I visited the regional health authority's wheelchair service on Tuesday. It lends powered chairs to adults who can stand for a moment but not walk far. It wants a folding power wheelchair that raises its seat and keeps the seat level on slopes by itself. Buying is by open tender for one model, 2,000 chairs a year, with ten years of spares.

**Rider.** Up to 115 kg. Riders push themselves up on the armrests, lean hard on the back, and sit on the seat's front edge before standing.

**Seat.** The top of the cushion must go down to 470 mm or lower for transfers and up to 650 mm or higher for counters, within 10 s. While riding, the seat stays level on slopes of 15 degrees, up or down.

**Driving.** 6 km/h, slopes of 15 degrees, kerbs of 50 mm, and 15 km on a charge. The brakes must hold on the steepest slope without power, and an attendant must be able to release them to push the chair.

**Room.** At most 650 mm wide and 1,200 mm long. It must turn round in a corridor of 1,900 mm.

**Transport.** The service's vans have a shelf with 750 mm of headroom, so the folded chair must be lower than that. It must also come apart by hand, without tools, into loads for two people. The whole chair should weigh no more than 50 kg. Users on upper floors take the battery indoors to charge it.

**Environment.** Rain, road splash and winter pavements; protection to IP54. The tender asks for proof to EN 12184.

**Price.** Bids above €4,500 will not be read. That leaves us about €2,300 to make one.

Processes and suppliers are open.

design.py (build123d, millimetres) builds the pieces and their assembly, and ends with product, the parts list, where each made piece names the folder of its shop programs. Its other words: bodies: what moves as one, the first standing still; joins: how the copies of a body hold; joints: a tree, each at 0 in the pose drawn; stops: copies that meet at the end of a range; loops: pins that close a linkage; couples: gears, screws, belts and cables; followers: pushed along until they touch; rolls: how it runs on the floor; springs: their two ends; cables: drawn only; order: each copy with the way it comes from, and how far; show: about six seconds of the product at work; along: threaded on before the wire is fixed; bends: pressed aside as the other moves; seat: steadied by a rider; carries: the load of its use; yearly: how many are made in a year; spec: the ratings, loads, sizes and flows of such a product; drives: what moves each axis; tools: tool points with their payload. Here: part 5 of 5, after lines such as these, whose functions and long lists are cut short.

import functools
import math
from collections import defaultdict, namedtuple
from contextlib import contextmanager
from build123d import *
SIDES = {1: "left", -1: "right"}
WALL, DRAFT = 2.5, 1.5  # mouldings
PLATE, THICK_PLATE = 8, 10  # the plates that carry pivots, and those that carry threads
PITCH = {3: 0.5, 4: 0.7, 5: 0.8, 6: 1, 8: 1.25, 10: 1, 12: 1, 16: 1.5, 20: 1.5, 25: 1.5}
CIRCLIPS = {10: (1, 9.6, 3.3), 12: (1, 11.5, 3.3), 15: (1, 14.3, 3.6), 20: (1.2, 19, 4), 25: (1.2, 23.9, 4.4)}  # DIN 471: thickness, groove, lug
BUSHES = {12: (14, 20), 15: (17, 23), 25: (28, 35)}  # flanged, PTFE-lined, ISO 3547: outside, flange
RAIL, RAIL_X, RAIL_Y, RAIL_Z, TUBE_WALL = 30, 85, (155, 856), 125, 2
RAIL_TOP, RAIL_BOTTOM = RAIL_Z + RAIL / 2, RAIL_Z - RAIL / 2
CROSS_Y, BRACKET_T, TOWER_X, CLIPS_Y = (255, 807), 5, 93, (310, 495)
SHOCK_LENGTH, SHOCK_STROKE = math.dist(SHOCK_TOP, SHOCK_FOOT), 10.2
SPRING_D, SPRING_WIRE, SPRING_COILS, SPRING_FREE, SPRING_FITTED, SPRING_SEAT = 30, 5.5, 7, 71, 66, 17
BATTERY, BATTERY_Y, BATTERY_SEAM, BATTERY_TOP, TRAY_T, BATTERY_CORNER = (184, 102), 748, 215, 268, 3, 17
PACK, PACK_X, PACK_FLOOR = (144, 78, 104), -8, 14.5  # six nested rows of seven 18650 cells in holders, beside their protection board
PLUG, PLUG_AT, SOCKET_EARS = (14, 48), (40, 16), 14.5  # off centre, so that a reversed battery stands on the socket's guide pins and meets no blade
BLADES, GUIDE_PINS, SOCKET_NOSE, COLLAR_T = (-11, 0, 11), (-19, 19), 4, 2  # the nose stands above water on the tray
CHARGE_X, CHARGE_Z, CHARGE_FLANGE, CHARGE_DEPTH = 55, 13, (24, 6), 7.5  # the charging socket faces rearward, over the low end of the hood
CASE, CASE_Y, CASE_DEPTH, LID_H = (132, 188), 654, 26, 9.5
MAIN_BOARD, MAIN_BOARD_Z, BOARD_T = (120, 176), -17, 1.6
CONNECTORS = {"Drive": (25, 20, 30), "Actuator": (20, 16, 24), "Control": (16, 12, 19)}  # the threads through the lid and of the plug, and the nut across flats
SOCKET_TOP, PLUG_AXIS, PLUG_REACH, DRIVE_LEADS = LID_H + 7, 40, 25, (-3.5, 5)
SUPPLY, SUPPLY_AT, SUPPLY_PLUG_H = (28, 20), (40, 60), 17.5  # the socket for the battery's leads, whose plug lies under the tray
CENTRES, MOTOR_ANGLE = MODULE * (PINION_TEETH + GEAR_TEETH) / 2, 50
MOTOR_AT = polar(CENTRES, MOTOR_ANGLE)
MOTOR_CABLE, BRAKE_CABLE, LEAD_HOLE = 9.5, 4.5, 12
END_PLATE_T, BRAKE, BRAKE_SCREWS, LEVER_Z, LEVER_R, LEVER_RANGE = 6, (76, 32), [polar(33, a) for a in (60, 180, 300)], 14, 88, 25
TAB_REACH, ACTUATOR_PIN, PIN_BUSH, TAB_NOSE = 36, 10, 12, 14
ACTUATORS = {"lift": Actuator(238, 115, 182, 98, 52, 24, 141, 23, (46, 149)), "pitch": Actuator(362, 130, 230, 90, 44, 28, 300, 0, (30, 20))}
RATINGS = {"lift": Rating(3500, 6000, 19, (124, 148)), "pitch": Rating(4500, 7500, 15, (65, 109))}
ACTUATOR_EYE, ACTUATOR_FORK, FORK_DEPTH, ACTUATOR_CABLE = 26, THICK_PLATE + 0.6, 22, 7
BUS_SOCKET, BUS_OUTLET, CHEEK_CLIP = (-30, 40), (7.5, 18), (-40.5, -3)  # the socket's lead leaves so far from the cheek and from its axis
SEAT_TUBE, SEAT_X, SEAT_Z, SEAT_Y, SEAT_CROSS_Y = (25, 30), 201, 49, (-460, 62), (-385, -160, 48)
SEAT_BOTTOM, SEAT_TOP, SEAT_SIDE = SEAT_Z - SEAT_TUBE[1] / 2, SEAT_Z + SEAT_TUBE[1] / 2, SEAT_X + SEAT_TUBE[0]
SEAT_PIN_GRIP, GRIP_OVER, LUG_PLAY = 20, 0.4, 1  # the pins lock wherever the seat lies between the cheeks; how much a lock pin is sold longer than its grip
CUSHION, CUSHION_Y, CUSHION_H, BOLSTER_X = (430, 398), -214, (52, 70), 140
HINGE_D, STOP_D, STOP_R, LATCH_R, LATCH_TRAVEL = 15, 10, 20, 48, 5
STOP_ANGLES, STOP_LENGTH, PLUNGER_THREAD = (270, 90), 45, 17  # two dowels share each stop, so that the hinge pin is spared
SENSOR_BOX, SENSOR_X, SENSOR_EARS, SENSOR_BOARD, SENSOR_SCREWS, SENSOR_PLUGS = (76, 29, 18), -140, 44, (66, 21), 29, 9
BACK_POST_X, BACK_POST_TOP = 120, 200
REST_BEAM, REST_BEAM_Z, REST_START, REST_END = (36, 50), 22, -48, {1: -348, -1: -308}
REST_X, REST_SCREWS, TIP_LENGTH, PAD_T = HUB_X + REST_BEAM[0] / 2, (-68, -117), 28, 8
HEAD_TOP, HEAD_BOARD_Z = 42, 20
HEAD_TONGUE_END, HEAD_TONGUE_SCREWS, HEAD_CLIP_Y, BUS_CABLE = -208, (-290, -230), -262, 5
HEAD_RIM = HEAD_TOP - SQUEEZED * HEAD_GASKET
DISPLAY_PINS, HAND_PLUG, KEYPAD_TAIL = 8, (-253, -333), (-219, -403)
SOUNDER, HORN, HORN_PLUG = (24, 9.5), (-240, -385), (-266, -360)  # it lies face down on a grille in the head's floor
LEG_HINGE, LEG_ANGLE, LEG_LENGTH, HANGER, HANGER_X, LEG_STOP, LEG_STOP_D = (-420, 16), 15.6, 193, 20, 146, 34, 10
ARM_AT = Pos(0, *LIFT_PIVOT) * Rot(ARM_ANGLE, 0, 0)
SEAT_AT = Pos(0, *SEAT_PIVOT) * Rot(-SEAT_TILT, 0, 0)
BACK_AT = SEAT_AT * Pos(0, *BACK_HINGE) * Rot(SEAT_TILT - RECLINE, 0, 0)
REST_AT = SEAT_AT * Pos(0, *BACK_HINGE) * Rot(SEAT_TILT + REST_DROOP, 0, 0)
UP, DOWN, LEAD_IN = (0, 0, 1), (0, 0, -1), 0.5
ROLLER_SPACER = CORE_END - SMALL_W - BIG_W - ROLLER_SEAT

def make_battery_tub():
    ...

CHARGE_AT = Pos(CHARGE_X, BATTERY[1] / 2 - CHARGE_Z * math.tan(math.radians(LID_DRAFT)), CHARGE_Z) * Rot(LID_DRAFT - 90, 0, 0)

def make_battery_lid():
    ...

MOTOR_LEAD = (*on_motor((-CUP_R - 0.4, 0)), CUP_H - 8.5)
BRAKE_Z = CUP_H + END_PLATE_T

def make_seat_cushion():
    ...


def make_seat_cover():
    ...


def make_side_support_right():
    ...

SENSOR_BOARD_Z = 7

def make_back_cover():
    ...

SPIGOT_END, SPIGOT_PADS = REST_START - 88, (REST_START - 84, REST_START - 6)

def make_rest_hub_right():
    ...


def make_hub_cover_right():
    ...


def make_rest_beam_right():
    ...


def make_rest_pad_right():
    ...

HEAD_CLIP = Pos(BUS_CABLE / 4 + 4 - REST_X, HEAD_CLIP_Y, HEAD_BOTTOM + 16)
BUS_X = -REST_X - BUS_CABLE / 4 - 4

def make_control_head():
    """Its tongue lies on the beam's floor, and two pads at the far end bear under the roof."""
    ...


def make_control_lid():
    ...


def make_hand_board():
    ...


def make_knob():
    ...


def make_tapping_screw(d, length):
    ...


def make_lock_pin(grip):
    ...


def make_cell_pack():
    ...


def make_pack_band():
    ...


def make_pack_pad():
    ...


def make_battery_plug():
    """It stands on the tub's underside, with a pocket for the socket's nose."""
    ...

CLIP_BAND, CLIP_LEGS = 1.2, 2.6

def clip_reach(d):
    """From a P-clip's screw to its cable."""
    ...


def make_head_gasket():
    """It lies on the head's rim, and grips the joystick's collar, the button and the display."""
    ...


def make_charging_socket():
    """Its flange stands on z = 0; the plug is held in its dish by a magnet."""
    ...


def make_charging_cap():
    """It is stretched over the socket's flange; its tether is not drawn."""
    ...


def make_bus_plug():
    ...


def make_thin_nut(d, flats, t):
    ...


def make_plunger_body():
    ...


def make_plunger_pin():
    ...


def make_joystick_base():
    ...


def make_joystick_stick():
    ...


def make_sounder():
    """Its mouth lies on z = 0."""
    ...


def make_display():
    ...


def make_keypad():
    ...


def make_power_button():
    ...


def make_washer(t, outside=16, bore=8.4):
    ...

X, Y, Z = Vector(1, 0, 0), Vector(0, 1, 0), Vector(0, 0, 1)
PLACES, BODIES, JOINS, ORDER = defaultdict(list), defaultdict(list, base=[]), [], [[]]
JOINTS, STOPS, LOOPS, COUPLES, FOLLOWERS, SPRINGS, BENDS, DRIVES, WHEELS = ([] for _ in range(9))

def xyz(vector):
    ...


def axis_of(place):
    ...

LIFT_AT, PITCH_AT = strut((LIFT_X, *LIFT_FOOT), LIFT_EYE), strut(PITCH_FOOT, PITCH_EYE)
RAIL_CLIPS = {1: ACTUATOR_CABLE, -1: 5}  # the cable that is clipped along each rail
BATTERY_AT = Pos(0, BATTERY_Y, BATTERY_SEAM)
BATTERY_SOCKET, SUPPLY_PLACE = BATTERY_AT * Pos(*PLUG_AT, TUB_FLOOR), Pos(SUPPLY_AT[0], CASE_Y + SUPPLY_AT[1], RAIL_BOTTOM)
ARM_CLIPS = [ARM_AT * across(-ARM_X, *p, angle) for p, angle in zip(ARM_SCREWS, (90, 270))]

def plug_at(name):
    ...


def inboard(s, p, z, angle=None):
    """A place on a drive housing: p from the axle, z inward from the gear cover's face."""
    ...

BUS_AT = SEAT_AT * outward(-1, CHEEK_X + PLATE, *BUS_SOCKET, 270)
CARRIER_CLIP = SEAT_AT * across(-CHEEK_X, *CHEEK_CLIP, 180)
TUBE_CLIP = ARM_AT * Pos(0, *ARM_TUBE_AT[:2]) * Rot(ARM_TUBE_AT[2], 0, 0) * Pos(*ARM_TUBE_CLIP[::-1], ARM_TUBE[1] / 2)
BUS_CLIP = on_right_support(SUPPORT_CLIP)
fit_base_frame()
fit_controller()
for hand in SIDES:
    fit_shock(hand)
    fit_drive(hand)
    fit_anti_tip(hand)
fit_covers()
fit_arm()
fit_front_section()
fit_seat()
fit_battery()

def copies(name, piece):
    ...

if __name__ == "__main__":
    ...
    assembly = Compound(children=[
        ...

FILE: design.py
        *copies("Back cover", make_back_cover()),  # Back cover
        *copies("Side support right", make_side_support_right()),  # Side support right
        *copies("Armrest hub right", make_rest_hub_right()),  # Armrest hub right
        *copies("Hub cover right", make_hub_cover_right()),  # Hub cover right
        *copies("Armrest beam right", make_rest_beam_right()),  # Armrest beam right
        *copies("Control head", make_control_head()),  # Control head
        *copies("Hand board", make_hand_board()),  # Hand board
        *copies("Sounder", make_sounder()),  # Sounder
        *copies("Joystick base", make_joystick_base()),  # Joystick base
        *copies("Joystick stick", make_joystick_stick()),  # Joystick stick
        *copies("Display", make_display()),  # Display
        *copies("Power button", make_power_button()),  # Power button
        *copies("Control lid", make_control_lid()),  # Control lid
        *copies("Head gasket", make_head_gasket()),  # Head gasket
        *copies("Keypad", make_keypad()),  # Keypad
        *copies("Tapping screw 2.9x16", make_tapping_screw(2.9, 16)),  # Tapping screw 2.9x16
        *copies("Knob", make_knob()),  # Knob
        *copies("Tapping screw 3.5x13", make_tapping_screw(3.5, 13)),  # Tapping screw 3.5x13
        *copies("Armrest pad right", make_rest_pad_right()),  # Armrest pad right
        *copies("Plunger body", make_plunger_body()),  # Plunger body
        *copies("Plunger pin", make_plunger_pin()),  # Plunger pin
        *copies("Plunger washer", make_washer(2, 20, 10.5)),  # Plunger washer
        *copies("Seat cushion", make_seat_cushion()),  # Seat cushion
        *copies("Seat cover", make_seat_cover()),  # Seat cover
        *copies("Lock pin 8x20", make_lock_pin(20)),  # Lock pin 8x20
        *copies("Bus plug", make_bus_plug()),  # Bus plug
        *copies("Battery tub", make_battery_tub()),  # Battery tub
        *copies("Battery plug", make_battery_plug()),  # Battery plug
        *copies("Cell pack", make_cell_pack()),  # Cell pack
        *copies("Battery lid", make_battery_lid()),  # Battery lid
        *copies("Pack band", make_pack_band()),  # Pack band
        *copies("Pack pad", make_pack_pad()),  # Pack pad
        *copies("Charging socket", make_charging_socket()),  # Charging socket
        *copies("Charging cap", make_charging_cap()),  # Charging cap
        *copies("Socket nut", make_thin_nut(16, 19, 3)),  # Socket nut
    ])

# ---------------------------------------------------------------- the product

BLACK, GLOSS, GREY, SILVER = "#1d1e20 paint", "#222326 plastic", "#55575a paint", "#b4b6b9 paint"
STEEL, ALLOY, CASTING, ASA = "structural steel S355", "aluminium 6061-T6", "aluminium A380", "ASA"
handed = lambda *names: [f"{name} {side}" for name in names for side in SIDES.values()]
MADE = [
    (STEEL, BLACK, ["Rail", "Cross member", "Keel", "Swing beam", "Actuator lug", "Lift lug", "Shock tower", "Shock bar", "Bar plug", "Anti-tip bracket", "Battery tray", "Latch post",
                    "Pivot sleeve", "Pivot tab", "Axle beam", "Tongue", "Fender stay", "Front stub"]),
    ("stainless steel 304", "stainless steel", ["Swing stub"]),
    (ALLOY, BLACK, ["Arm plate", "Arm tube", "Arm brace", "Arm bar", "Actuator tab", "Carrier cheek", "Carrier tube", "Carrier tab", "Back beam", "Back sector", "Back post", "Back plate", "Hanger", "Rear panel"]),
    (ALLOY, GREY, ["Seat side tube", "Seat cross tube", "Seat middle tube", "Front rail", "Crush sleeve", "Seat lug", "Leg bracket", "Seat pan", "Leg plate"]),
    (ALLOY, SILVER, handed("Armrest beam")),
    (CASTING, "#303134 paint", ["Footplate", "Half rim", "Rear rim", "Gear cover", "End plate", *handed("Drive housing")]),
    (CASTING, "#303134 paint", handed("Side support")),
    ("ABS", GLOSS, ["Support cover"]),
    ("ABS", "#b4b6b9 plastic", handed("Hub cover")),
    ("ABS", "#8c8e91 plastic", ["Support panel"]),
    (CASTING, SILVER, handed("Armrest hub")),
    (CASTING, "aluminium", ["Controller case"]),
    ("alloy steel 42CrMo4", "steel", ["Output shaft", "Gear", "Rotor shaft"]),
    ("alloy steel 42CrMo4", "zinc steel", ["Pivot shaft", "Hinge pin"]),
    ("case-hardening steel 16MnCr5", "steel", ["Pinion"]),
    ("alloy steel 42CrMo4", "blackened steel", ["Roller carrier"]),
    (ASA, GLOSS, ["Hood", "Belly pan", "Brake cap", "Back shell", "Corner cap", *handed("Arm cover")]),
    (ASA, "#3a3b3e plastic", ["Lens bezel", "Knob", "Control lid", *handed("Front fender", "Rear fender")]),
    (ASA, "#6a6c6f plastic", handed("Rail trim")),
    (ASA, "#8c8e91 plastic", ["Front cap", "Rear cap"]),
    ("PA6-GF30", "#8c8e91 plastic", ["Control head"]),
    (ASA, "#c4c6c8 plastic", ["Armrest tip"]),
    ("PC-ABS V0", GLOSS, ["Battery tub", "Battery lid", "Controller lid", "Sensor box"]),
    ("acrylic", "#d01414 plastic", ["Lens"]),
    ("PA6-GF30", "black plastic", ["Roller core"]),
    ("rubber NR", "#2f3032 rubber", ["Roller tread"]),
    ("TPE", "#f0c814 plastic", ["Lever grip"]),
    ("rubber EPDM", "#2f3032 rubber", ["Mat"]),
    ("foam", "grey foam", ["Seat cushion", "Back cushion", "Leg pad"]),
    ("fabric", "#3f4042 fabric", ["Seat cover", "Back cover", "Leg cover"]),
    ("foam", "#3f4042 rubber", handed("Armrest pad")),
    ("acetal (POM)", "black plastic", ["Skid"]),
    ("FR4", "green", ["Main board", "Sensor board", "Hand board"]),
]
pieces = {name: {"folder": name.lower().replace(" ", "_").replace("-", "_"), "material": material, "finish": finish} for material, finish, names in MADE for name in names}

# Every machine screw goes in with medium threadlocker, and the gear covers and end plates on liquid gasket, over grease; none of these is drawn
for kind, standard in (("Cap screw", "ISO4762"), ("Button screw", "ISO7380"), ("Tapping screw", "TAPPING"), ("Dowel", "ISO2338")):
    pieces |= {name: {"bought": f"{standard} {name.split()[-1]}", "finish": "blackened steel"} for name in PLACES if name.startswith(kind)}
pieces |= {name: {"bought": f"BEARING {name.split()[1]}"} for name in PLACES if name.endswith("er ring")}
pieces |= {"Lock nut": {"bought": "ISO7040 M8"}, "Plunger washer": {"bought": "ISO7089 M10"}, "Wave washer": {"bought": "DIN137 M8"}, "Friction washer": {"bought": "NYLON M8"},
           "Pivot ring": {"bought": "ORING 35x2", "material": "rubber NBR", "finish": "black rubber"}}


def bought(name, parts, **more):
    """parts: piece -> material, finish, grams."""
    pieces.update({piece: {"bought": name, "material": material, "finish": finish, "grams": grams, **more} for piece, (material, finish, grams) in parts.items()})


def thread(male, d, start, end):
    return [{"male": male, "d": d, "pitch": PITCH[d], "from": [0, 0, start], "to": [0, 0, end]}]


for d, grams in ((10, 0.34), (12, 0.5), (15, 0.72), (20, 1.3), (25, 1.9)):
    t, groove, _ = CIRCLIPS[d]
    bought(f"shaft circlip DIN 471 {d} x {t}, groove {groove} x {t + 0.1:.1f}", {f"Circlip {d}": ("spring steel", "blackened spring steel", grams)}, flexible=True)
for d, length, grams in ((8, 20, 15), (10, 30, 33), (10, 40, 39)):
    bought(f"shoulder screw {d} x {length}, M{d - 2}, ISO 7379, 12.9, zinc flake, with locking patch", {f"Shoulder screw {d}x{length}": ("alloy steel 12.9", "zinc steel", grams)}, threads=thread(True, d - 2, -2.8, -d - 3))
for d, length, grams in ((12, 7, 3.4), (15, 9, 5), (25, 16.5, 20)):
    bought(f"flanged composite bush {d} x {BUSHES[d][0]} x {length}, flange {BUSHES[d][1]}", {f"Bush {d}": ("mild steel strip with sintered bronze and PTFE lining", "tin-plated steel", grams)})
bought(f"composite bush {ACTUATOR_PIN} x {PIN_BUSH} x {THICK_PLATE}, ISO 3547", {"Pin bush": ("mild steel strip with sintered bronze and PTFE lining", "tin-plated steel", 2.5)})
for grip in (SEAT_PIN_GRIP, RAIL):
    bought(f"ball lock pin 8 x {grip}, button handle, stainless, 28 kN double shear", {f"Lock pin 8x{grip}": ("stainless steel 304", "stainless steel", 14 + grip / 2)})
bought("rotary shaft seal 25 x 40 x 7, type A, nbr", {"Shaft seal": ("rubber", "black rubber", 12)})
bought(f"spacer sleeve for wheel bearings 12 x 14 x {ROLLER_SPACER}, aluminium", {"Bearing spacer": ("aluminium 6061-T6", "aluminium", 2.2)})
bought("shim washer DIN 988 25 x 42 x 1, stainless", {"Thrust washer": ("stainless steel 304", "stainless steel", 7)})
bought("parallel key DIN6885 A 5 x 5 x 12, steel C45", {"Key": ("steel C45", "bright steel", 2.1)})
bought("grooved clevis pin 10 x 30, hardened", {"Clevis pin": ("steel C45", "zinc steel", 22)})
bought(f"hardened dowel pin {STOP_D} m6 x {STOP_LENGTH}, steel, ISO 8734", {"Stop dowel": ("hardened steel 100Cr6", "bright steel", 27)})
bought("dowel sleeve 12 x 8.4 x 14, hardened and ground", {"Hollow dowel": ("hardened steel 100Cr6", "bright steel", 6)})
bought("round threaded spacer M6, 10 x 12, steel", {"Stop spacer": ("mild steel S235", "blackened steel", 5)}, threads=thread(False, 6, 0, 12))
bought("power connector for a circuit board, 2 pins of 60 A and 1 of 2 A, keyed, IP67", {"Supply socket": ("PBT-GF30", "black plastic", 24)})
bought("angled cable plug with two latches, 2 pins of 60 A and 1 of 2 A, keyed, IP67, moulded onto its leads", {"Supply plug": ("PA66", "black plastic", 16)})

for d in sorted(set(RAIL_CLIPS.values())):
    bought(f"moulded nylon cable clamp for {d} mm, one screw, black", {f"P-clip {d}": ("PA6", "black plastic", 0.3 + d / 16)})
bought("die-cut gasket of closed-cell EPDM foam, 2 x 2", {"Case gasket": ("foam", "black rubber", 0.5)})
bought("die-cut gasket of closed-cell EPDM foam, 2 thick, self-adhesive", {"Socket collar": ("foam", "black rubber", 0.2)})
bought("die-cut frame gasket of closed-cell EPDM foam, 34 x 26 x 2, self-adhesive", {"Supply gasket": ("foam", "black rubber", 0.1)})
bought("die-cut gasket of closed-cell EPDM foam, 1 thick, self-adhesive", {"Head gasket": ("foam", "black rubber", 1)})
bought("tape of closed-cell EPDM foam, 20 x 2, self-adhesive", {"Pack band": ("foam", "black rubber", 2.7)})
bought("die-cut pad of closed-cell EPDM foam, 30 x 56 x 5.5, self-adhesive", {"Pack pad": ("foam", "black rubber", 1.4)})
bought("die-cut slit seal of EPDM sheet, 1.5 thick, self-adhesive", {"Lever seal": ("rubber EPDM", "black rubber", 1.8)})
bought("thermal gap pad 48 x 14 x 7, 3 W/m K, tacky", {"Gap pad": ("silicone rubber", "grey rubber", 13)})
bought("circular connector M12 A, 5 pins, panel, rear mount, 60 V, 4 A, IP67, moulded onto its cable at a right angle", {"Bus socket": ("brass, nickel plated", "nickel", 24)},
       threads=thread(True, 16, 4, -PLATE) + thread(False, 12, 4, -5))
bought("circular cable plug M12 A, 5 pins, straight, 60 V, 4 A", {"Bus plug": ("PA66", "black plastic", 23)}, threads=thread(True, 12, 0, 8.5))
bought("magnetic charging socket, 3 poles, 30 V, 10 A, panel M16, IP67, with a tethered cap", {"Charging socket": ("brass, nickel plated", "nickel", 19), "Charging cap": ("rubber EPDM", "black rubber", 2)})
pieces["Charging socket"]["threads"] = thread(True, 16, 0, -CHARGE_DEPTH)
bought("panel nut M16 x 1.5, 19 across flats", {"Socket nut": ("brass, nickel plated", "nickel", 2.8)}, threads=thread(False, 16, 0, 3))
for kind, pins, grams in (("Drive", "3 pins of 60 A and 10 of 2 A", 40), ("Actuator", "2 pins of 25 A and 4 of 2 A", 22), ("Control", "M12 A, 5 pins of 4 A", 14)):
    panel, plug, flats = CONNECTORS[kind]
    top = SOCKET_TOP - MAIN_BOARD_Z - BOARD_T
    bought(f"circular connector for a circuit board, rear panel mount M{panel}, {pins}, keyed, IP67", {f"{kind} socket": ("PA66", "black plastic", grams)},
           threads=thread(True, panel, top, top - SOCKET_TOP + LID_H - WALL) + thread(False, plug, top, top - 8))
    bought(f"panel nut M{panel} x 1.5, {flats} across flats, 4 thick", {f"{kind} nut": ("PA66", "black plastic", panel / 20)}, threads=thread(False, panel, 0, 4))
    bought(f"angled cable plug with a coupling ring, {pins}, keyed, IP67, moulded onto its cable", {f"{kind} plug": ("PA66", "black plastic", grams)}, threads=thread(True, plug, 0, -7.5))
bought(f"sealing rubber cable bush for a {LEAD_HOLE} mm hole and a cable of {MOTOR_CABLE}", {"Cable bush": ("rubber", "black rubber", 0.5)})
for size in (RAIL, HANGER):
    bought(f"ribbed insert for square tube {size} x {size} x 2", {f"Tube insert {size}": ("LDPE", "black plastic", size / 6)})
bought("frameless motor stator 85 x 27, 24 V winding, 2.82 N m at 25 A, Hall sensors and thermistor", {"Stator": ("laminated silicon steel", "copper", 545)})
bought("frameless motor rotor 85 x 27, bore 51, 20 poles", {"Magnet ring": ("steel ring with neodymium magnets", "nickel", 219)})
bought("spring-applied holding brake 4 N m, 24 V 15 W, bore 10, 76 x 32, with a latching release lever whose switch is closed while the brake can act",
       {"Brake body": ("mild steel S235", "zinc steel", 560), "Brake disc": ("steel hub with linings", "black", 53), "Brake lever": ("mild steel S235", "zinc steel", 40)})
for name, grams in (("Lift", 1400), ("Pitch", 1650)):
    size, rating = ACTUATORS[name.lower()], RATINGS[name.lower()]
    bought(f"linear actuator 24 V 12 A, {rating.force} N at {rating.speed} mm/s, {rating.peak} N peak at 20 A, holds 10 kN, {size.closed} closed, stroke {size.stroke}, IP65, self-locking worm and screw, end switches, potentiometer",
           {f"{name} actuator case": ("aluminium", "#26272a paint", grams), f"{name} actuator rod": ("stainless steel 304", "stainless steel", 330)})
bought(f"coil-over shock absorber, {SHOCK_LENGTH:.1f} between eyes, stroke {SHOCK_STROKE}, spring 88 N/mm, {SPRING_FREE} free and {SPRING_FITTED} fitted, and an elastomer bump stop inside",
       {"Shock body": ("aluminium", "black paint", 90), "Shock rod": ("steel C45", "blackened steel", 70), "Shock spring": ("spring steel", "black paint", 100)})
bought("solid wheelchair tyre 260 x 62, keyed bore, for a rim of 172 with cross ribs", {"Rear tyre": ("rubber", "#333436 rubber", 1450)})
bought("self-adhesive rear reflector 40 x 22, red", {"Reflector": ("acrylic", "#d01414 plastic", 3)})
bought("microprismatic reflective film 61 x 26, die-cut, adhesive on both faces", {"Reflective film": ("PC", "white plastic", 0.7)})
bought("anti-tip wheel 50 x 20, plain bore 8", {"Anti-tip wheel": ("PA6", "black plastic", 40)})
bought("lithium-ion pack 7S6P of 18650 cells, 25.55 V 15.6 Ah, with protection board, thermistors, a 40 A fuse and a 7.5 A fuse for charging", {"Cell pack": ("lithium cells", "blue plastic", 2300)})
bought("blade battery plug, 3 poles, 60 A, with two guide holes", {"Battery plug": ("PBT-GF30", "black plastic", 22)})
bought("blade battery socket, 3 poles, 60 A, with two guide pins and potted leads", {"Battery socket": ("PBT-GF30", "black plastic", 34)})
bought("index plunger M10x1, pin 5, travel 5, no rest position", {"Plunger body": ("zinc steel", "zinc steel", 10), "Plunger pin": ("steel pin with a PA6 knob", "black", 10)})
pieces["Plunger body"]["threads"] = thread(True, 10, -1, -PLUNGER_THREAD)
bought("two-axis Hall joystick, two opposed outputs an axis (10 to 90 %), 3.3 V, sprung to centre, sealed, with a knurled stem of 6", {"Joystick base": ("PA6-GF30", "black plastic", 28), "Joystick stick": ("steel with a rubber boot", "black rubber", 14)})
bought("OLED display module 30 x 24, 3.3 V, I2C", {"Display": ("glass", "#101114 plastic", 5)})
bought("piezo sounder with driver, 24 x 9.5, 12 V 20 mA, 85 dB at 1 m, IP67, with two leads and a plug", {"Sounder": ("ABS", "black plastic", 5)})
bought("latching push switch 6 x 6, 0.1 A, with a sealed cap of 10", {"Power button": ("PA6", "dark grey plastic", 2)})
bought("membrane keypad 44 x 20, five metal domes, self-adhesive, IP65, with a flat tail of six poles for an FFC socket of 1.0 pitch", {"Keypad": ("PET", "#2c2d30 plastic", 2)})


def cable(d, *points, finish="black rubber"):
    """points: body, place, and the direction where it isn't that from neighbour to neighbour."""
    places = [Vector(p[1]) for p in points]
    ways = [Vector(p[2]) if len(p) > 2 else (places[k + 1] - places[k]).normalized() + (places[k] - places[k - 1]).normalized() for k, p in enumerate(points)]
    return {"d": d, "finish": finish, "through": [[p[0], xyz(place), xyz(way.normalized())] for p, place, way in zip(points, places, ways)]}


def on(body, frame, *points):
    return [(body, (frame * Pos(*p[:3])).position, *(Plane(frame).from_local_coords(way) - frame.position for way in p[3:])) for p in points]


def from_plug(name, aside=0):
    return on("base", plug_at(name), (PLUG_REACH, aside, PLUG_AXIS - SOCKET_TOP, X))


def supply_lead(d, aside, finish):
    """From the supply plug to the battery socket, in a loop that lets the plug be drawn; aside: to the outside of the loop."""
    x, z = SUPPLY_AT[0] - SUPPLY[0] / 2, RAIL_BOTTOM + SOCKET_TOP + 5
    front, rear = CASE_Y + SUPPLY_AT[1] - aside, BATTERY_Y + PLUG_AT[1] + aside
    return cable(d, *on("base", Pos(), (x, front, z, -X), (x - 10, front, z, -X), (x - 10 - (rear - front) / 2, (front + rear) / 2, z, Y), (x - 10, rear, z, X), (PLUG_AT[0] - PLUG[0] / 2 - 3, rear, z, X)), finish=finish)


def on_rail(s):
    """Forward through its clips."""
    d = RAIL_CLIPS[s]
    return on("base", Pos(s * (RAIL_X - clip_reach(d)), 0, RAIL_TOP + d / 2 + CLIP_BAND), *((0, y + k, 0, -Y) for y in CLIPS_Y[::-1] for k in (6, -6)))


def through_clip(body, at, d, toward):
    middle, way = (at * Pos(-clip_reach(d), 0, d / 2 + CLIP_BAND)).position, Plane(at).y_dir * math.copysign(1, Plane(at).y_dir.dot(toward))
    return [(body, middle + k * way, way) for k in (-6, 6)]


def battery_cables(s):
    """One pole: from the controller to the socket, from the plug to the pack, and from the charging socket to the pack."""
    finish, side, end = "red rubber" if s > 0 else "black rubber", -PLUG[0] / 2 - 4.5, PACK_X + PACK[0] / 2
    return [supply_lead(4.2, 5 * s, finish),
            cable(4.2, *on("battery", BATTERY_SOCKET, (side, s * BLADES[0], 6, -X), (side - 13, s * BLADES[0], PACK_FLOOR - 1, (-0.5, 0, 0.86))), finish=finish),
            cable(2.4, *from_charger(3 * s), *on("battery", BATTERY_AT, (77 + 2 * s, 26, 8 + 3 * s, (0, -1, -0.5)), (77 + 2 * s, -10 * s, -14, DOWN), (end, -10 * s, -28, -X)), finish=finish)]


def from_charger(up):
    """The leads leave the socket's back sideways, beside the pack."""
    return on("battery", BATTERY_AT * CHARGE_AT, (7, -up, 1 - CHARGE_DEPTH, X))


def drive_cables(s):
    side, lead = SIDES[s], BRAKE_Z + BRAKE_CABLE / 2
    arm, motor, y = f"{side} swing arm", inboard(s, MOTOR_AT, 0, MOTOR_ANGLE), plug_at(f"{side} drive").position.Y
    return [cable(MOTOR_CABLE, *from_plug(f"{side} drive", s * DRIVE_LEADS[0]), *on("base", Pos(), (86 * s, y + DRIVE_LEADS[0], RAIL_BOTTOM + PLUG_AXIS, s * X), (113 * s, y - 1, 135, (s, 0.2, -1.5))),
                  *on(arm, motor, (-79, 0, MOTOR_LEAD[2] + 30, DOWN), (-49, 0, MOTOR_LEAD[2], X), (-40.3, 0, MOTOR_LEAD[2], X))),
            cable(BRAKE_CABLE, *from_plug(f"{side} drive", s * DRIVE_LEADS[1]), *on("base", Pos(), (104 * s, y + DRIVE_LEADS[1] + 1, RAIL_BOTTOM + PLUG_AXIS, s * X)),
                  *on(arm, motor, (-61, 0, lead + 15, DOWN), (-46, 0, lead, X), (-BRAKE[0] / 2, 0, lead, X)))]


def to_gland(name, at):
    a = ACTUATORS[name]
    way = math.copysign(1, a.low - a.gland[1])
    return on(f"{name} actuator", at, (a.gland[0], 0, a.gland[1], (0, 0, way)))


BUS_Y, BUS_Z = SEAT_CROSS_Y[1] + SEAT_TUBE[0] / 2 + SENSOR_BOARD_Z + 1.5, HEAD_RIM - BUS_CABLE / 2

# Supply: the battery gives 25.55 V (21 to 29.4) through its protection board and a 40 A fuse, by wires of 6 mm2 inside and outside and a keyed plug, to the main board.
# It is charged at 4 A through its own socket, by wires of 1 mm2 behind a 7.5 A fuse. The charger's plug joins the inhibit wire to minus, which holds the main relay open.
# Rails on the main board: the battery rail behind the main relay, limited to 40 A and clamped at 37 V; 12 V, 1 A, for gate drivers, relay and bus; 5 V and 3.3 V, 0.5 A, for logic and sensors.
# Each wheel motor: a three-phase bridge, 25 A rated and 55 A for 10 s; a cable of 9.5 with three phases of 4 mm2 and six thin cores for Hall sensors and thermistor.
# Each Hall line has a pull-up of 2k2, a filter of 4k7 and 1 nF, and clamp diodes.
# With a full battery the bridges brake by shorting the windings, and feed nothing back.
# Each brake: a fuse of 1.5 A, a low-side switch for a gate of 12 V, 0.65 A, and a cable of 4.5 for its coil and its lever's switch. Both switches lie in series with the relay's coil, so a released lever cuts the drives.
# Each actuator: an H bridge, 12 A rated and 20 A peak, which stops on overcurrent; a cable of 7 with two cores of 1.5 mm2, and four for its potentiometer and end switches.
# Bus, 12 V, CAN and the run wire in a cable of 5: main board, the plug that lets the seat come off, inertial sensor board, hand control with joystick, keypad, display, horn and power button.
# The joystick gives two opposed outputs an axis; the chair stops if their sum strays, or if one leaves 10 to 90 %. The horn is a 12 V sounder on a low-side switch.
# The power button joins the run wire to minus, which starts the 12 V converter. Without it all rails are dead, the relay is open, the brakes are closed, and under 1 mA is drawn.
CABLES = [
    *(c for s in SIDES for c in battery_cables(s) + drive_cables(s)),
    supply_lead(2.4, 0, "blue rubber"),
    cable(2.4, *from_charger(0), *on("battery", BATTERY_AT, (82, 28, 6, (0, -1, -0.6)), (82, 16, -40, DOWN)), *on("battery", BATTERY_SOCKET, (24, 0, 7, -X), (PLUG[0] / 2 + 4.5, 0, 7, -X)), finish="blue rubber"),
    cable(ACTUATOR_CABLE, *from_plug("lift"), *on("base", Pos(), (-15, 506, 146, (-0.1, -1, -0.5)), (10, 477, 128, (1, -0.3, 0))),
          *on("lift actuator", LIFT_AT, (62, 30, 183, (-0.25, -1, 0))), *to_gland("lift", LIFT_AT)),  # its loop between the rails pays out as the seat rises
    cable(ACTUATOR_CABLE, *from_plug("pitch"), *on("base", Pos(), (55, 527, 147, (1, -0.55, -0.1))), *on_rail(1), *on("base", Pos(), (66, 256, 146, (-0.3, -1, 0)), (46, 222, 164, (-1, -0.3, 1))), *to_gland("pitch", PITCH_AT)),
    cable(5, *from_plug("bus"), *on_rail(-1), *on("base", Pos(), (-64, 262, 147), (-62, 228, 156)),
          *on("lift", ARM_AT, (-62, 24, -12), (-72, 52, 8)), *(p for at in ARM_CLIPS for p in through_clip("lift", at, 5, Y)),
          *on("lift", ARM_AT, (-68, 300, 17)), *through_clip("lift", TUBE_CLIP, 5, Y), *on("lift", ARM_AT, (-57, 400, 2), (-57, 438, -23, Y)),
          *through_clip("pitch", CARRIER_CLIP, 5, Z), *on("pitch", BUS_AT, (BUS_OUTLET[1], 0, -PLATE - BUS_OUTLET[0], -X))),
    cable(5, *on("pitch", BUS_AT, (0, 0, 50.5, UP)), *on("pitch", SEAT_AT, (-153, -52, 34), (-146, -86, 19), (SENSOR_X + SENSOR_PLUGS, -120, 14.5, -Y), (SENSOR_X + SENSOR_PLUGS, BUS_Y, SEAT_BOTTOM - 1, UP), (SENSOR_X + SENSOR_PLUGS, BUS_Y + 1, SEAT_Z - 8, UP))),
    cable(5, *on("pitch", SEAT_AT, (SENSOR_X - SENSOR_PLUGS, BUS_Y + 1, SEAT_Z - 8, DOWN), (SENSOR_X - SENSOR_PLUGS, BUS_Y, SEAT_BOTTOM - 1, DOWN), (-153, -120, 14.5, (-0.25, 1, 0)), (-176, -50, 30), (-186, 6, 56), (-212, 40, 88)),
          *through_clip("pitch", BUS_CLIP, 5, axis_of(SEAT_AT)), *on("pitch", SEAT_AT, (-233, 68, 178), (-235, 84, 210), (-237, 83, 236, (0, -0.2, 1))),
          *on("right armrest", REST_AT, (-241, -17, 35, (-0.15, -1, -0.55)), (-247.5, -30, 27), (-254.5, -50, 22, -Y), (-254.5, SPIGOT_END - 4, 22, -Y), (BUS_X, HEAD_TONGUE_END + 4, BUS_Z, -Y), (BUS_X, HEAD_TONGUE_END - 4, BUS_Z, -Y)),
          *through_clip("right armrest", REST_AT * HEAD_CLIP, BUS_CABLE, -Y),
          *on("right armrest", REST_AT, (BUS_X, REST_END[-1] + 2, BUS_Z, -Y), (*HAND_PLUG, HEAD_BOARD_Z + 8, (0.8, -0.5, -0.5)))),  # it lies over the barrel, and unwinds as the armrest is raised
    cable(0.3, *on("right armrest", REST_AT, (*KEYPAD_TAIL, HEAD_TOP + WALL, DOWN), (*KEYPAD_TAIL, HEAD_BOARD_Z + BOARD_T + 2, DOWN)), finish="white plastic"),
    *(cable(1.1, *on("right armrest", REST_AT, (HORN[0] - SOUNDER[0] / 2, HORN[1] + k, 6.5, -X), (-273.7, HORN_PLUG[1] - 8 + k, 13, (-0.2, 0.5, 1)), (-275, HORN_PLUG[1] - 3 + k, HEAD_BOARD_Z + 3, (0, 0.3, 1)),
                     (-271, HORN_PLUG[1] + k, HEAD_BOARD_Z + 14, X), (HORN_PLUG[0], HORN_PLUG[1] + k, HEAD_BOARD_Z + 8, DOWN)), finish=finish) for k, finish in ((-1, "red plastic"), (1, "black plastic"))),
]

product = {
    "name": "Self-levelling folding power wheelchair",
    "yearly": 2000,
    "pieces": pieces,
    "bodies": dict(BODIES),
    "joins": JOINS,
    "joints": JOINTS,  # lift and pitch give 15 degrees each way at riding heights; the controller bars the pairs at which the seat would meet the base, and lets the chair ride only with the cushion above 540 mm and below an upper limit that tests have still to set
    "stops": STOPS,
    "loops": LOOPS,
    "couples": COUPLES,
    "followers": FOLLOWERS,
    "springs": SPRINGS,
    "bends": BENDS,
    "drives": DRIVES,
    "tools": [{"on": "Seat cushion-1", "at": xyz((SEAT_AT * Pos(0, CUSHION_Y + 40, SEAT_TOP + CUSHION_H[0])).position), "payload_kg": 115}],
    "rolls": {"along": [0, -1, 0], "wheels": WHEELS, "driven_by": "left wheel"},
    "seat": "Seat cushion-1",
    "carries": [{"on": ["Seat cushion-1"], "newtons": 1130}],
    "cables": CABLES,
    "order": ORDER[0],
    "show": [
        {"move": {"joystick.tilt": 12, "left wheel": 220, "right wheel": 220}, "seconds": 1.5},
        {"move": {"joystick.tilt": 0, "lift": 25, "pitch": 21.5}, "seconds": 1.5},
        {"move": {"pitch": 36}, "seconds": 0.8},
        {"move": {"lift": -19, "pitch": -22.5}, "seconds": 1.8},
        {"move": {"latch": LATCH_TRAVEL, "left armrest": 100, "right armrest": 100}, "seconds": 0.7},
        {"move": {"backrest": 90, "left armrest": 0, "right armrest": 0}, "seconds": 1},
    ],
    "spec": {"size": [585, 1025, 970], "grams": 57200, "volts": 25.55, "ip": 54,
             "loads": [{"on": "Armrest beam left-1", "newtons": 565, "way": [0, 0, -1], "at": xyz((REST_AT * Pos(REST_X, -250, REST_BEAM_Z + REST_BEAM[1] / 2)).position)},  # a rider who pushes himself up
                       {"on": "Control head-1", "newtons": 565, "way": [0, 0, -1], "at": xyz((REST_AT * Pos(-275, -395, HEAD_RIM)).position)},
                       {"on": "Back post-1", "newtons": 200, "way": [0, 1, 0], "at": xyz((BACK_AT * Pos(BACK_POST_X, 0, BACK_POST_TOP)).position)}]},  # and half of his leaning back
}
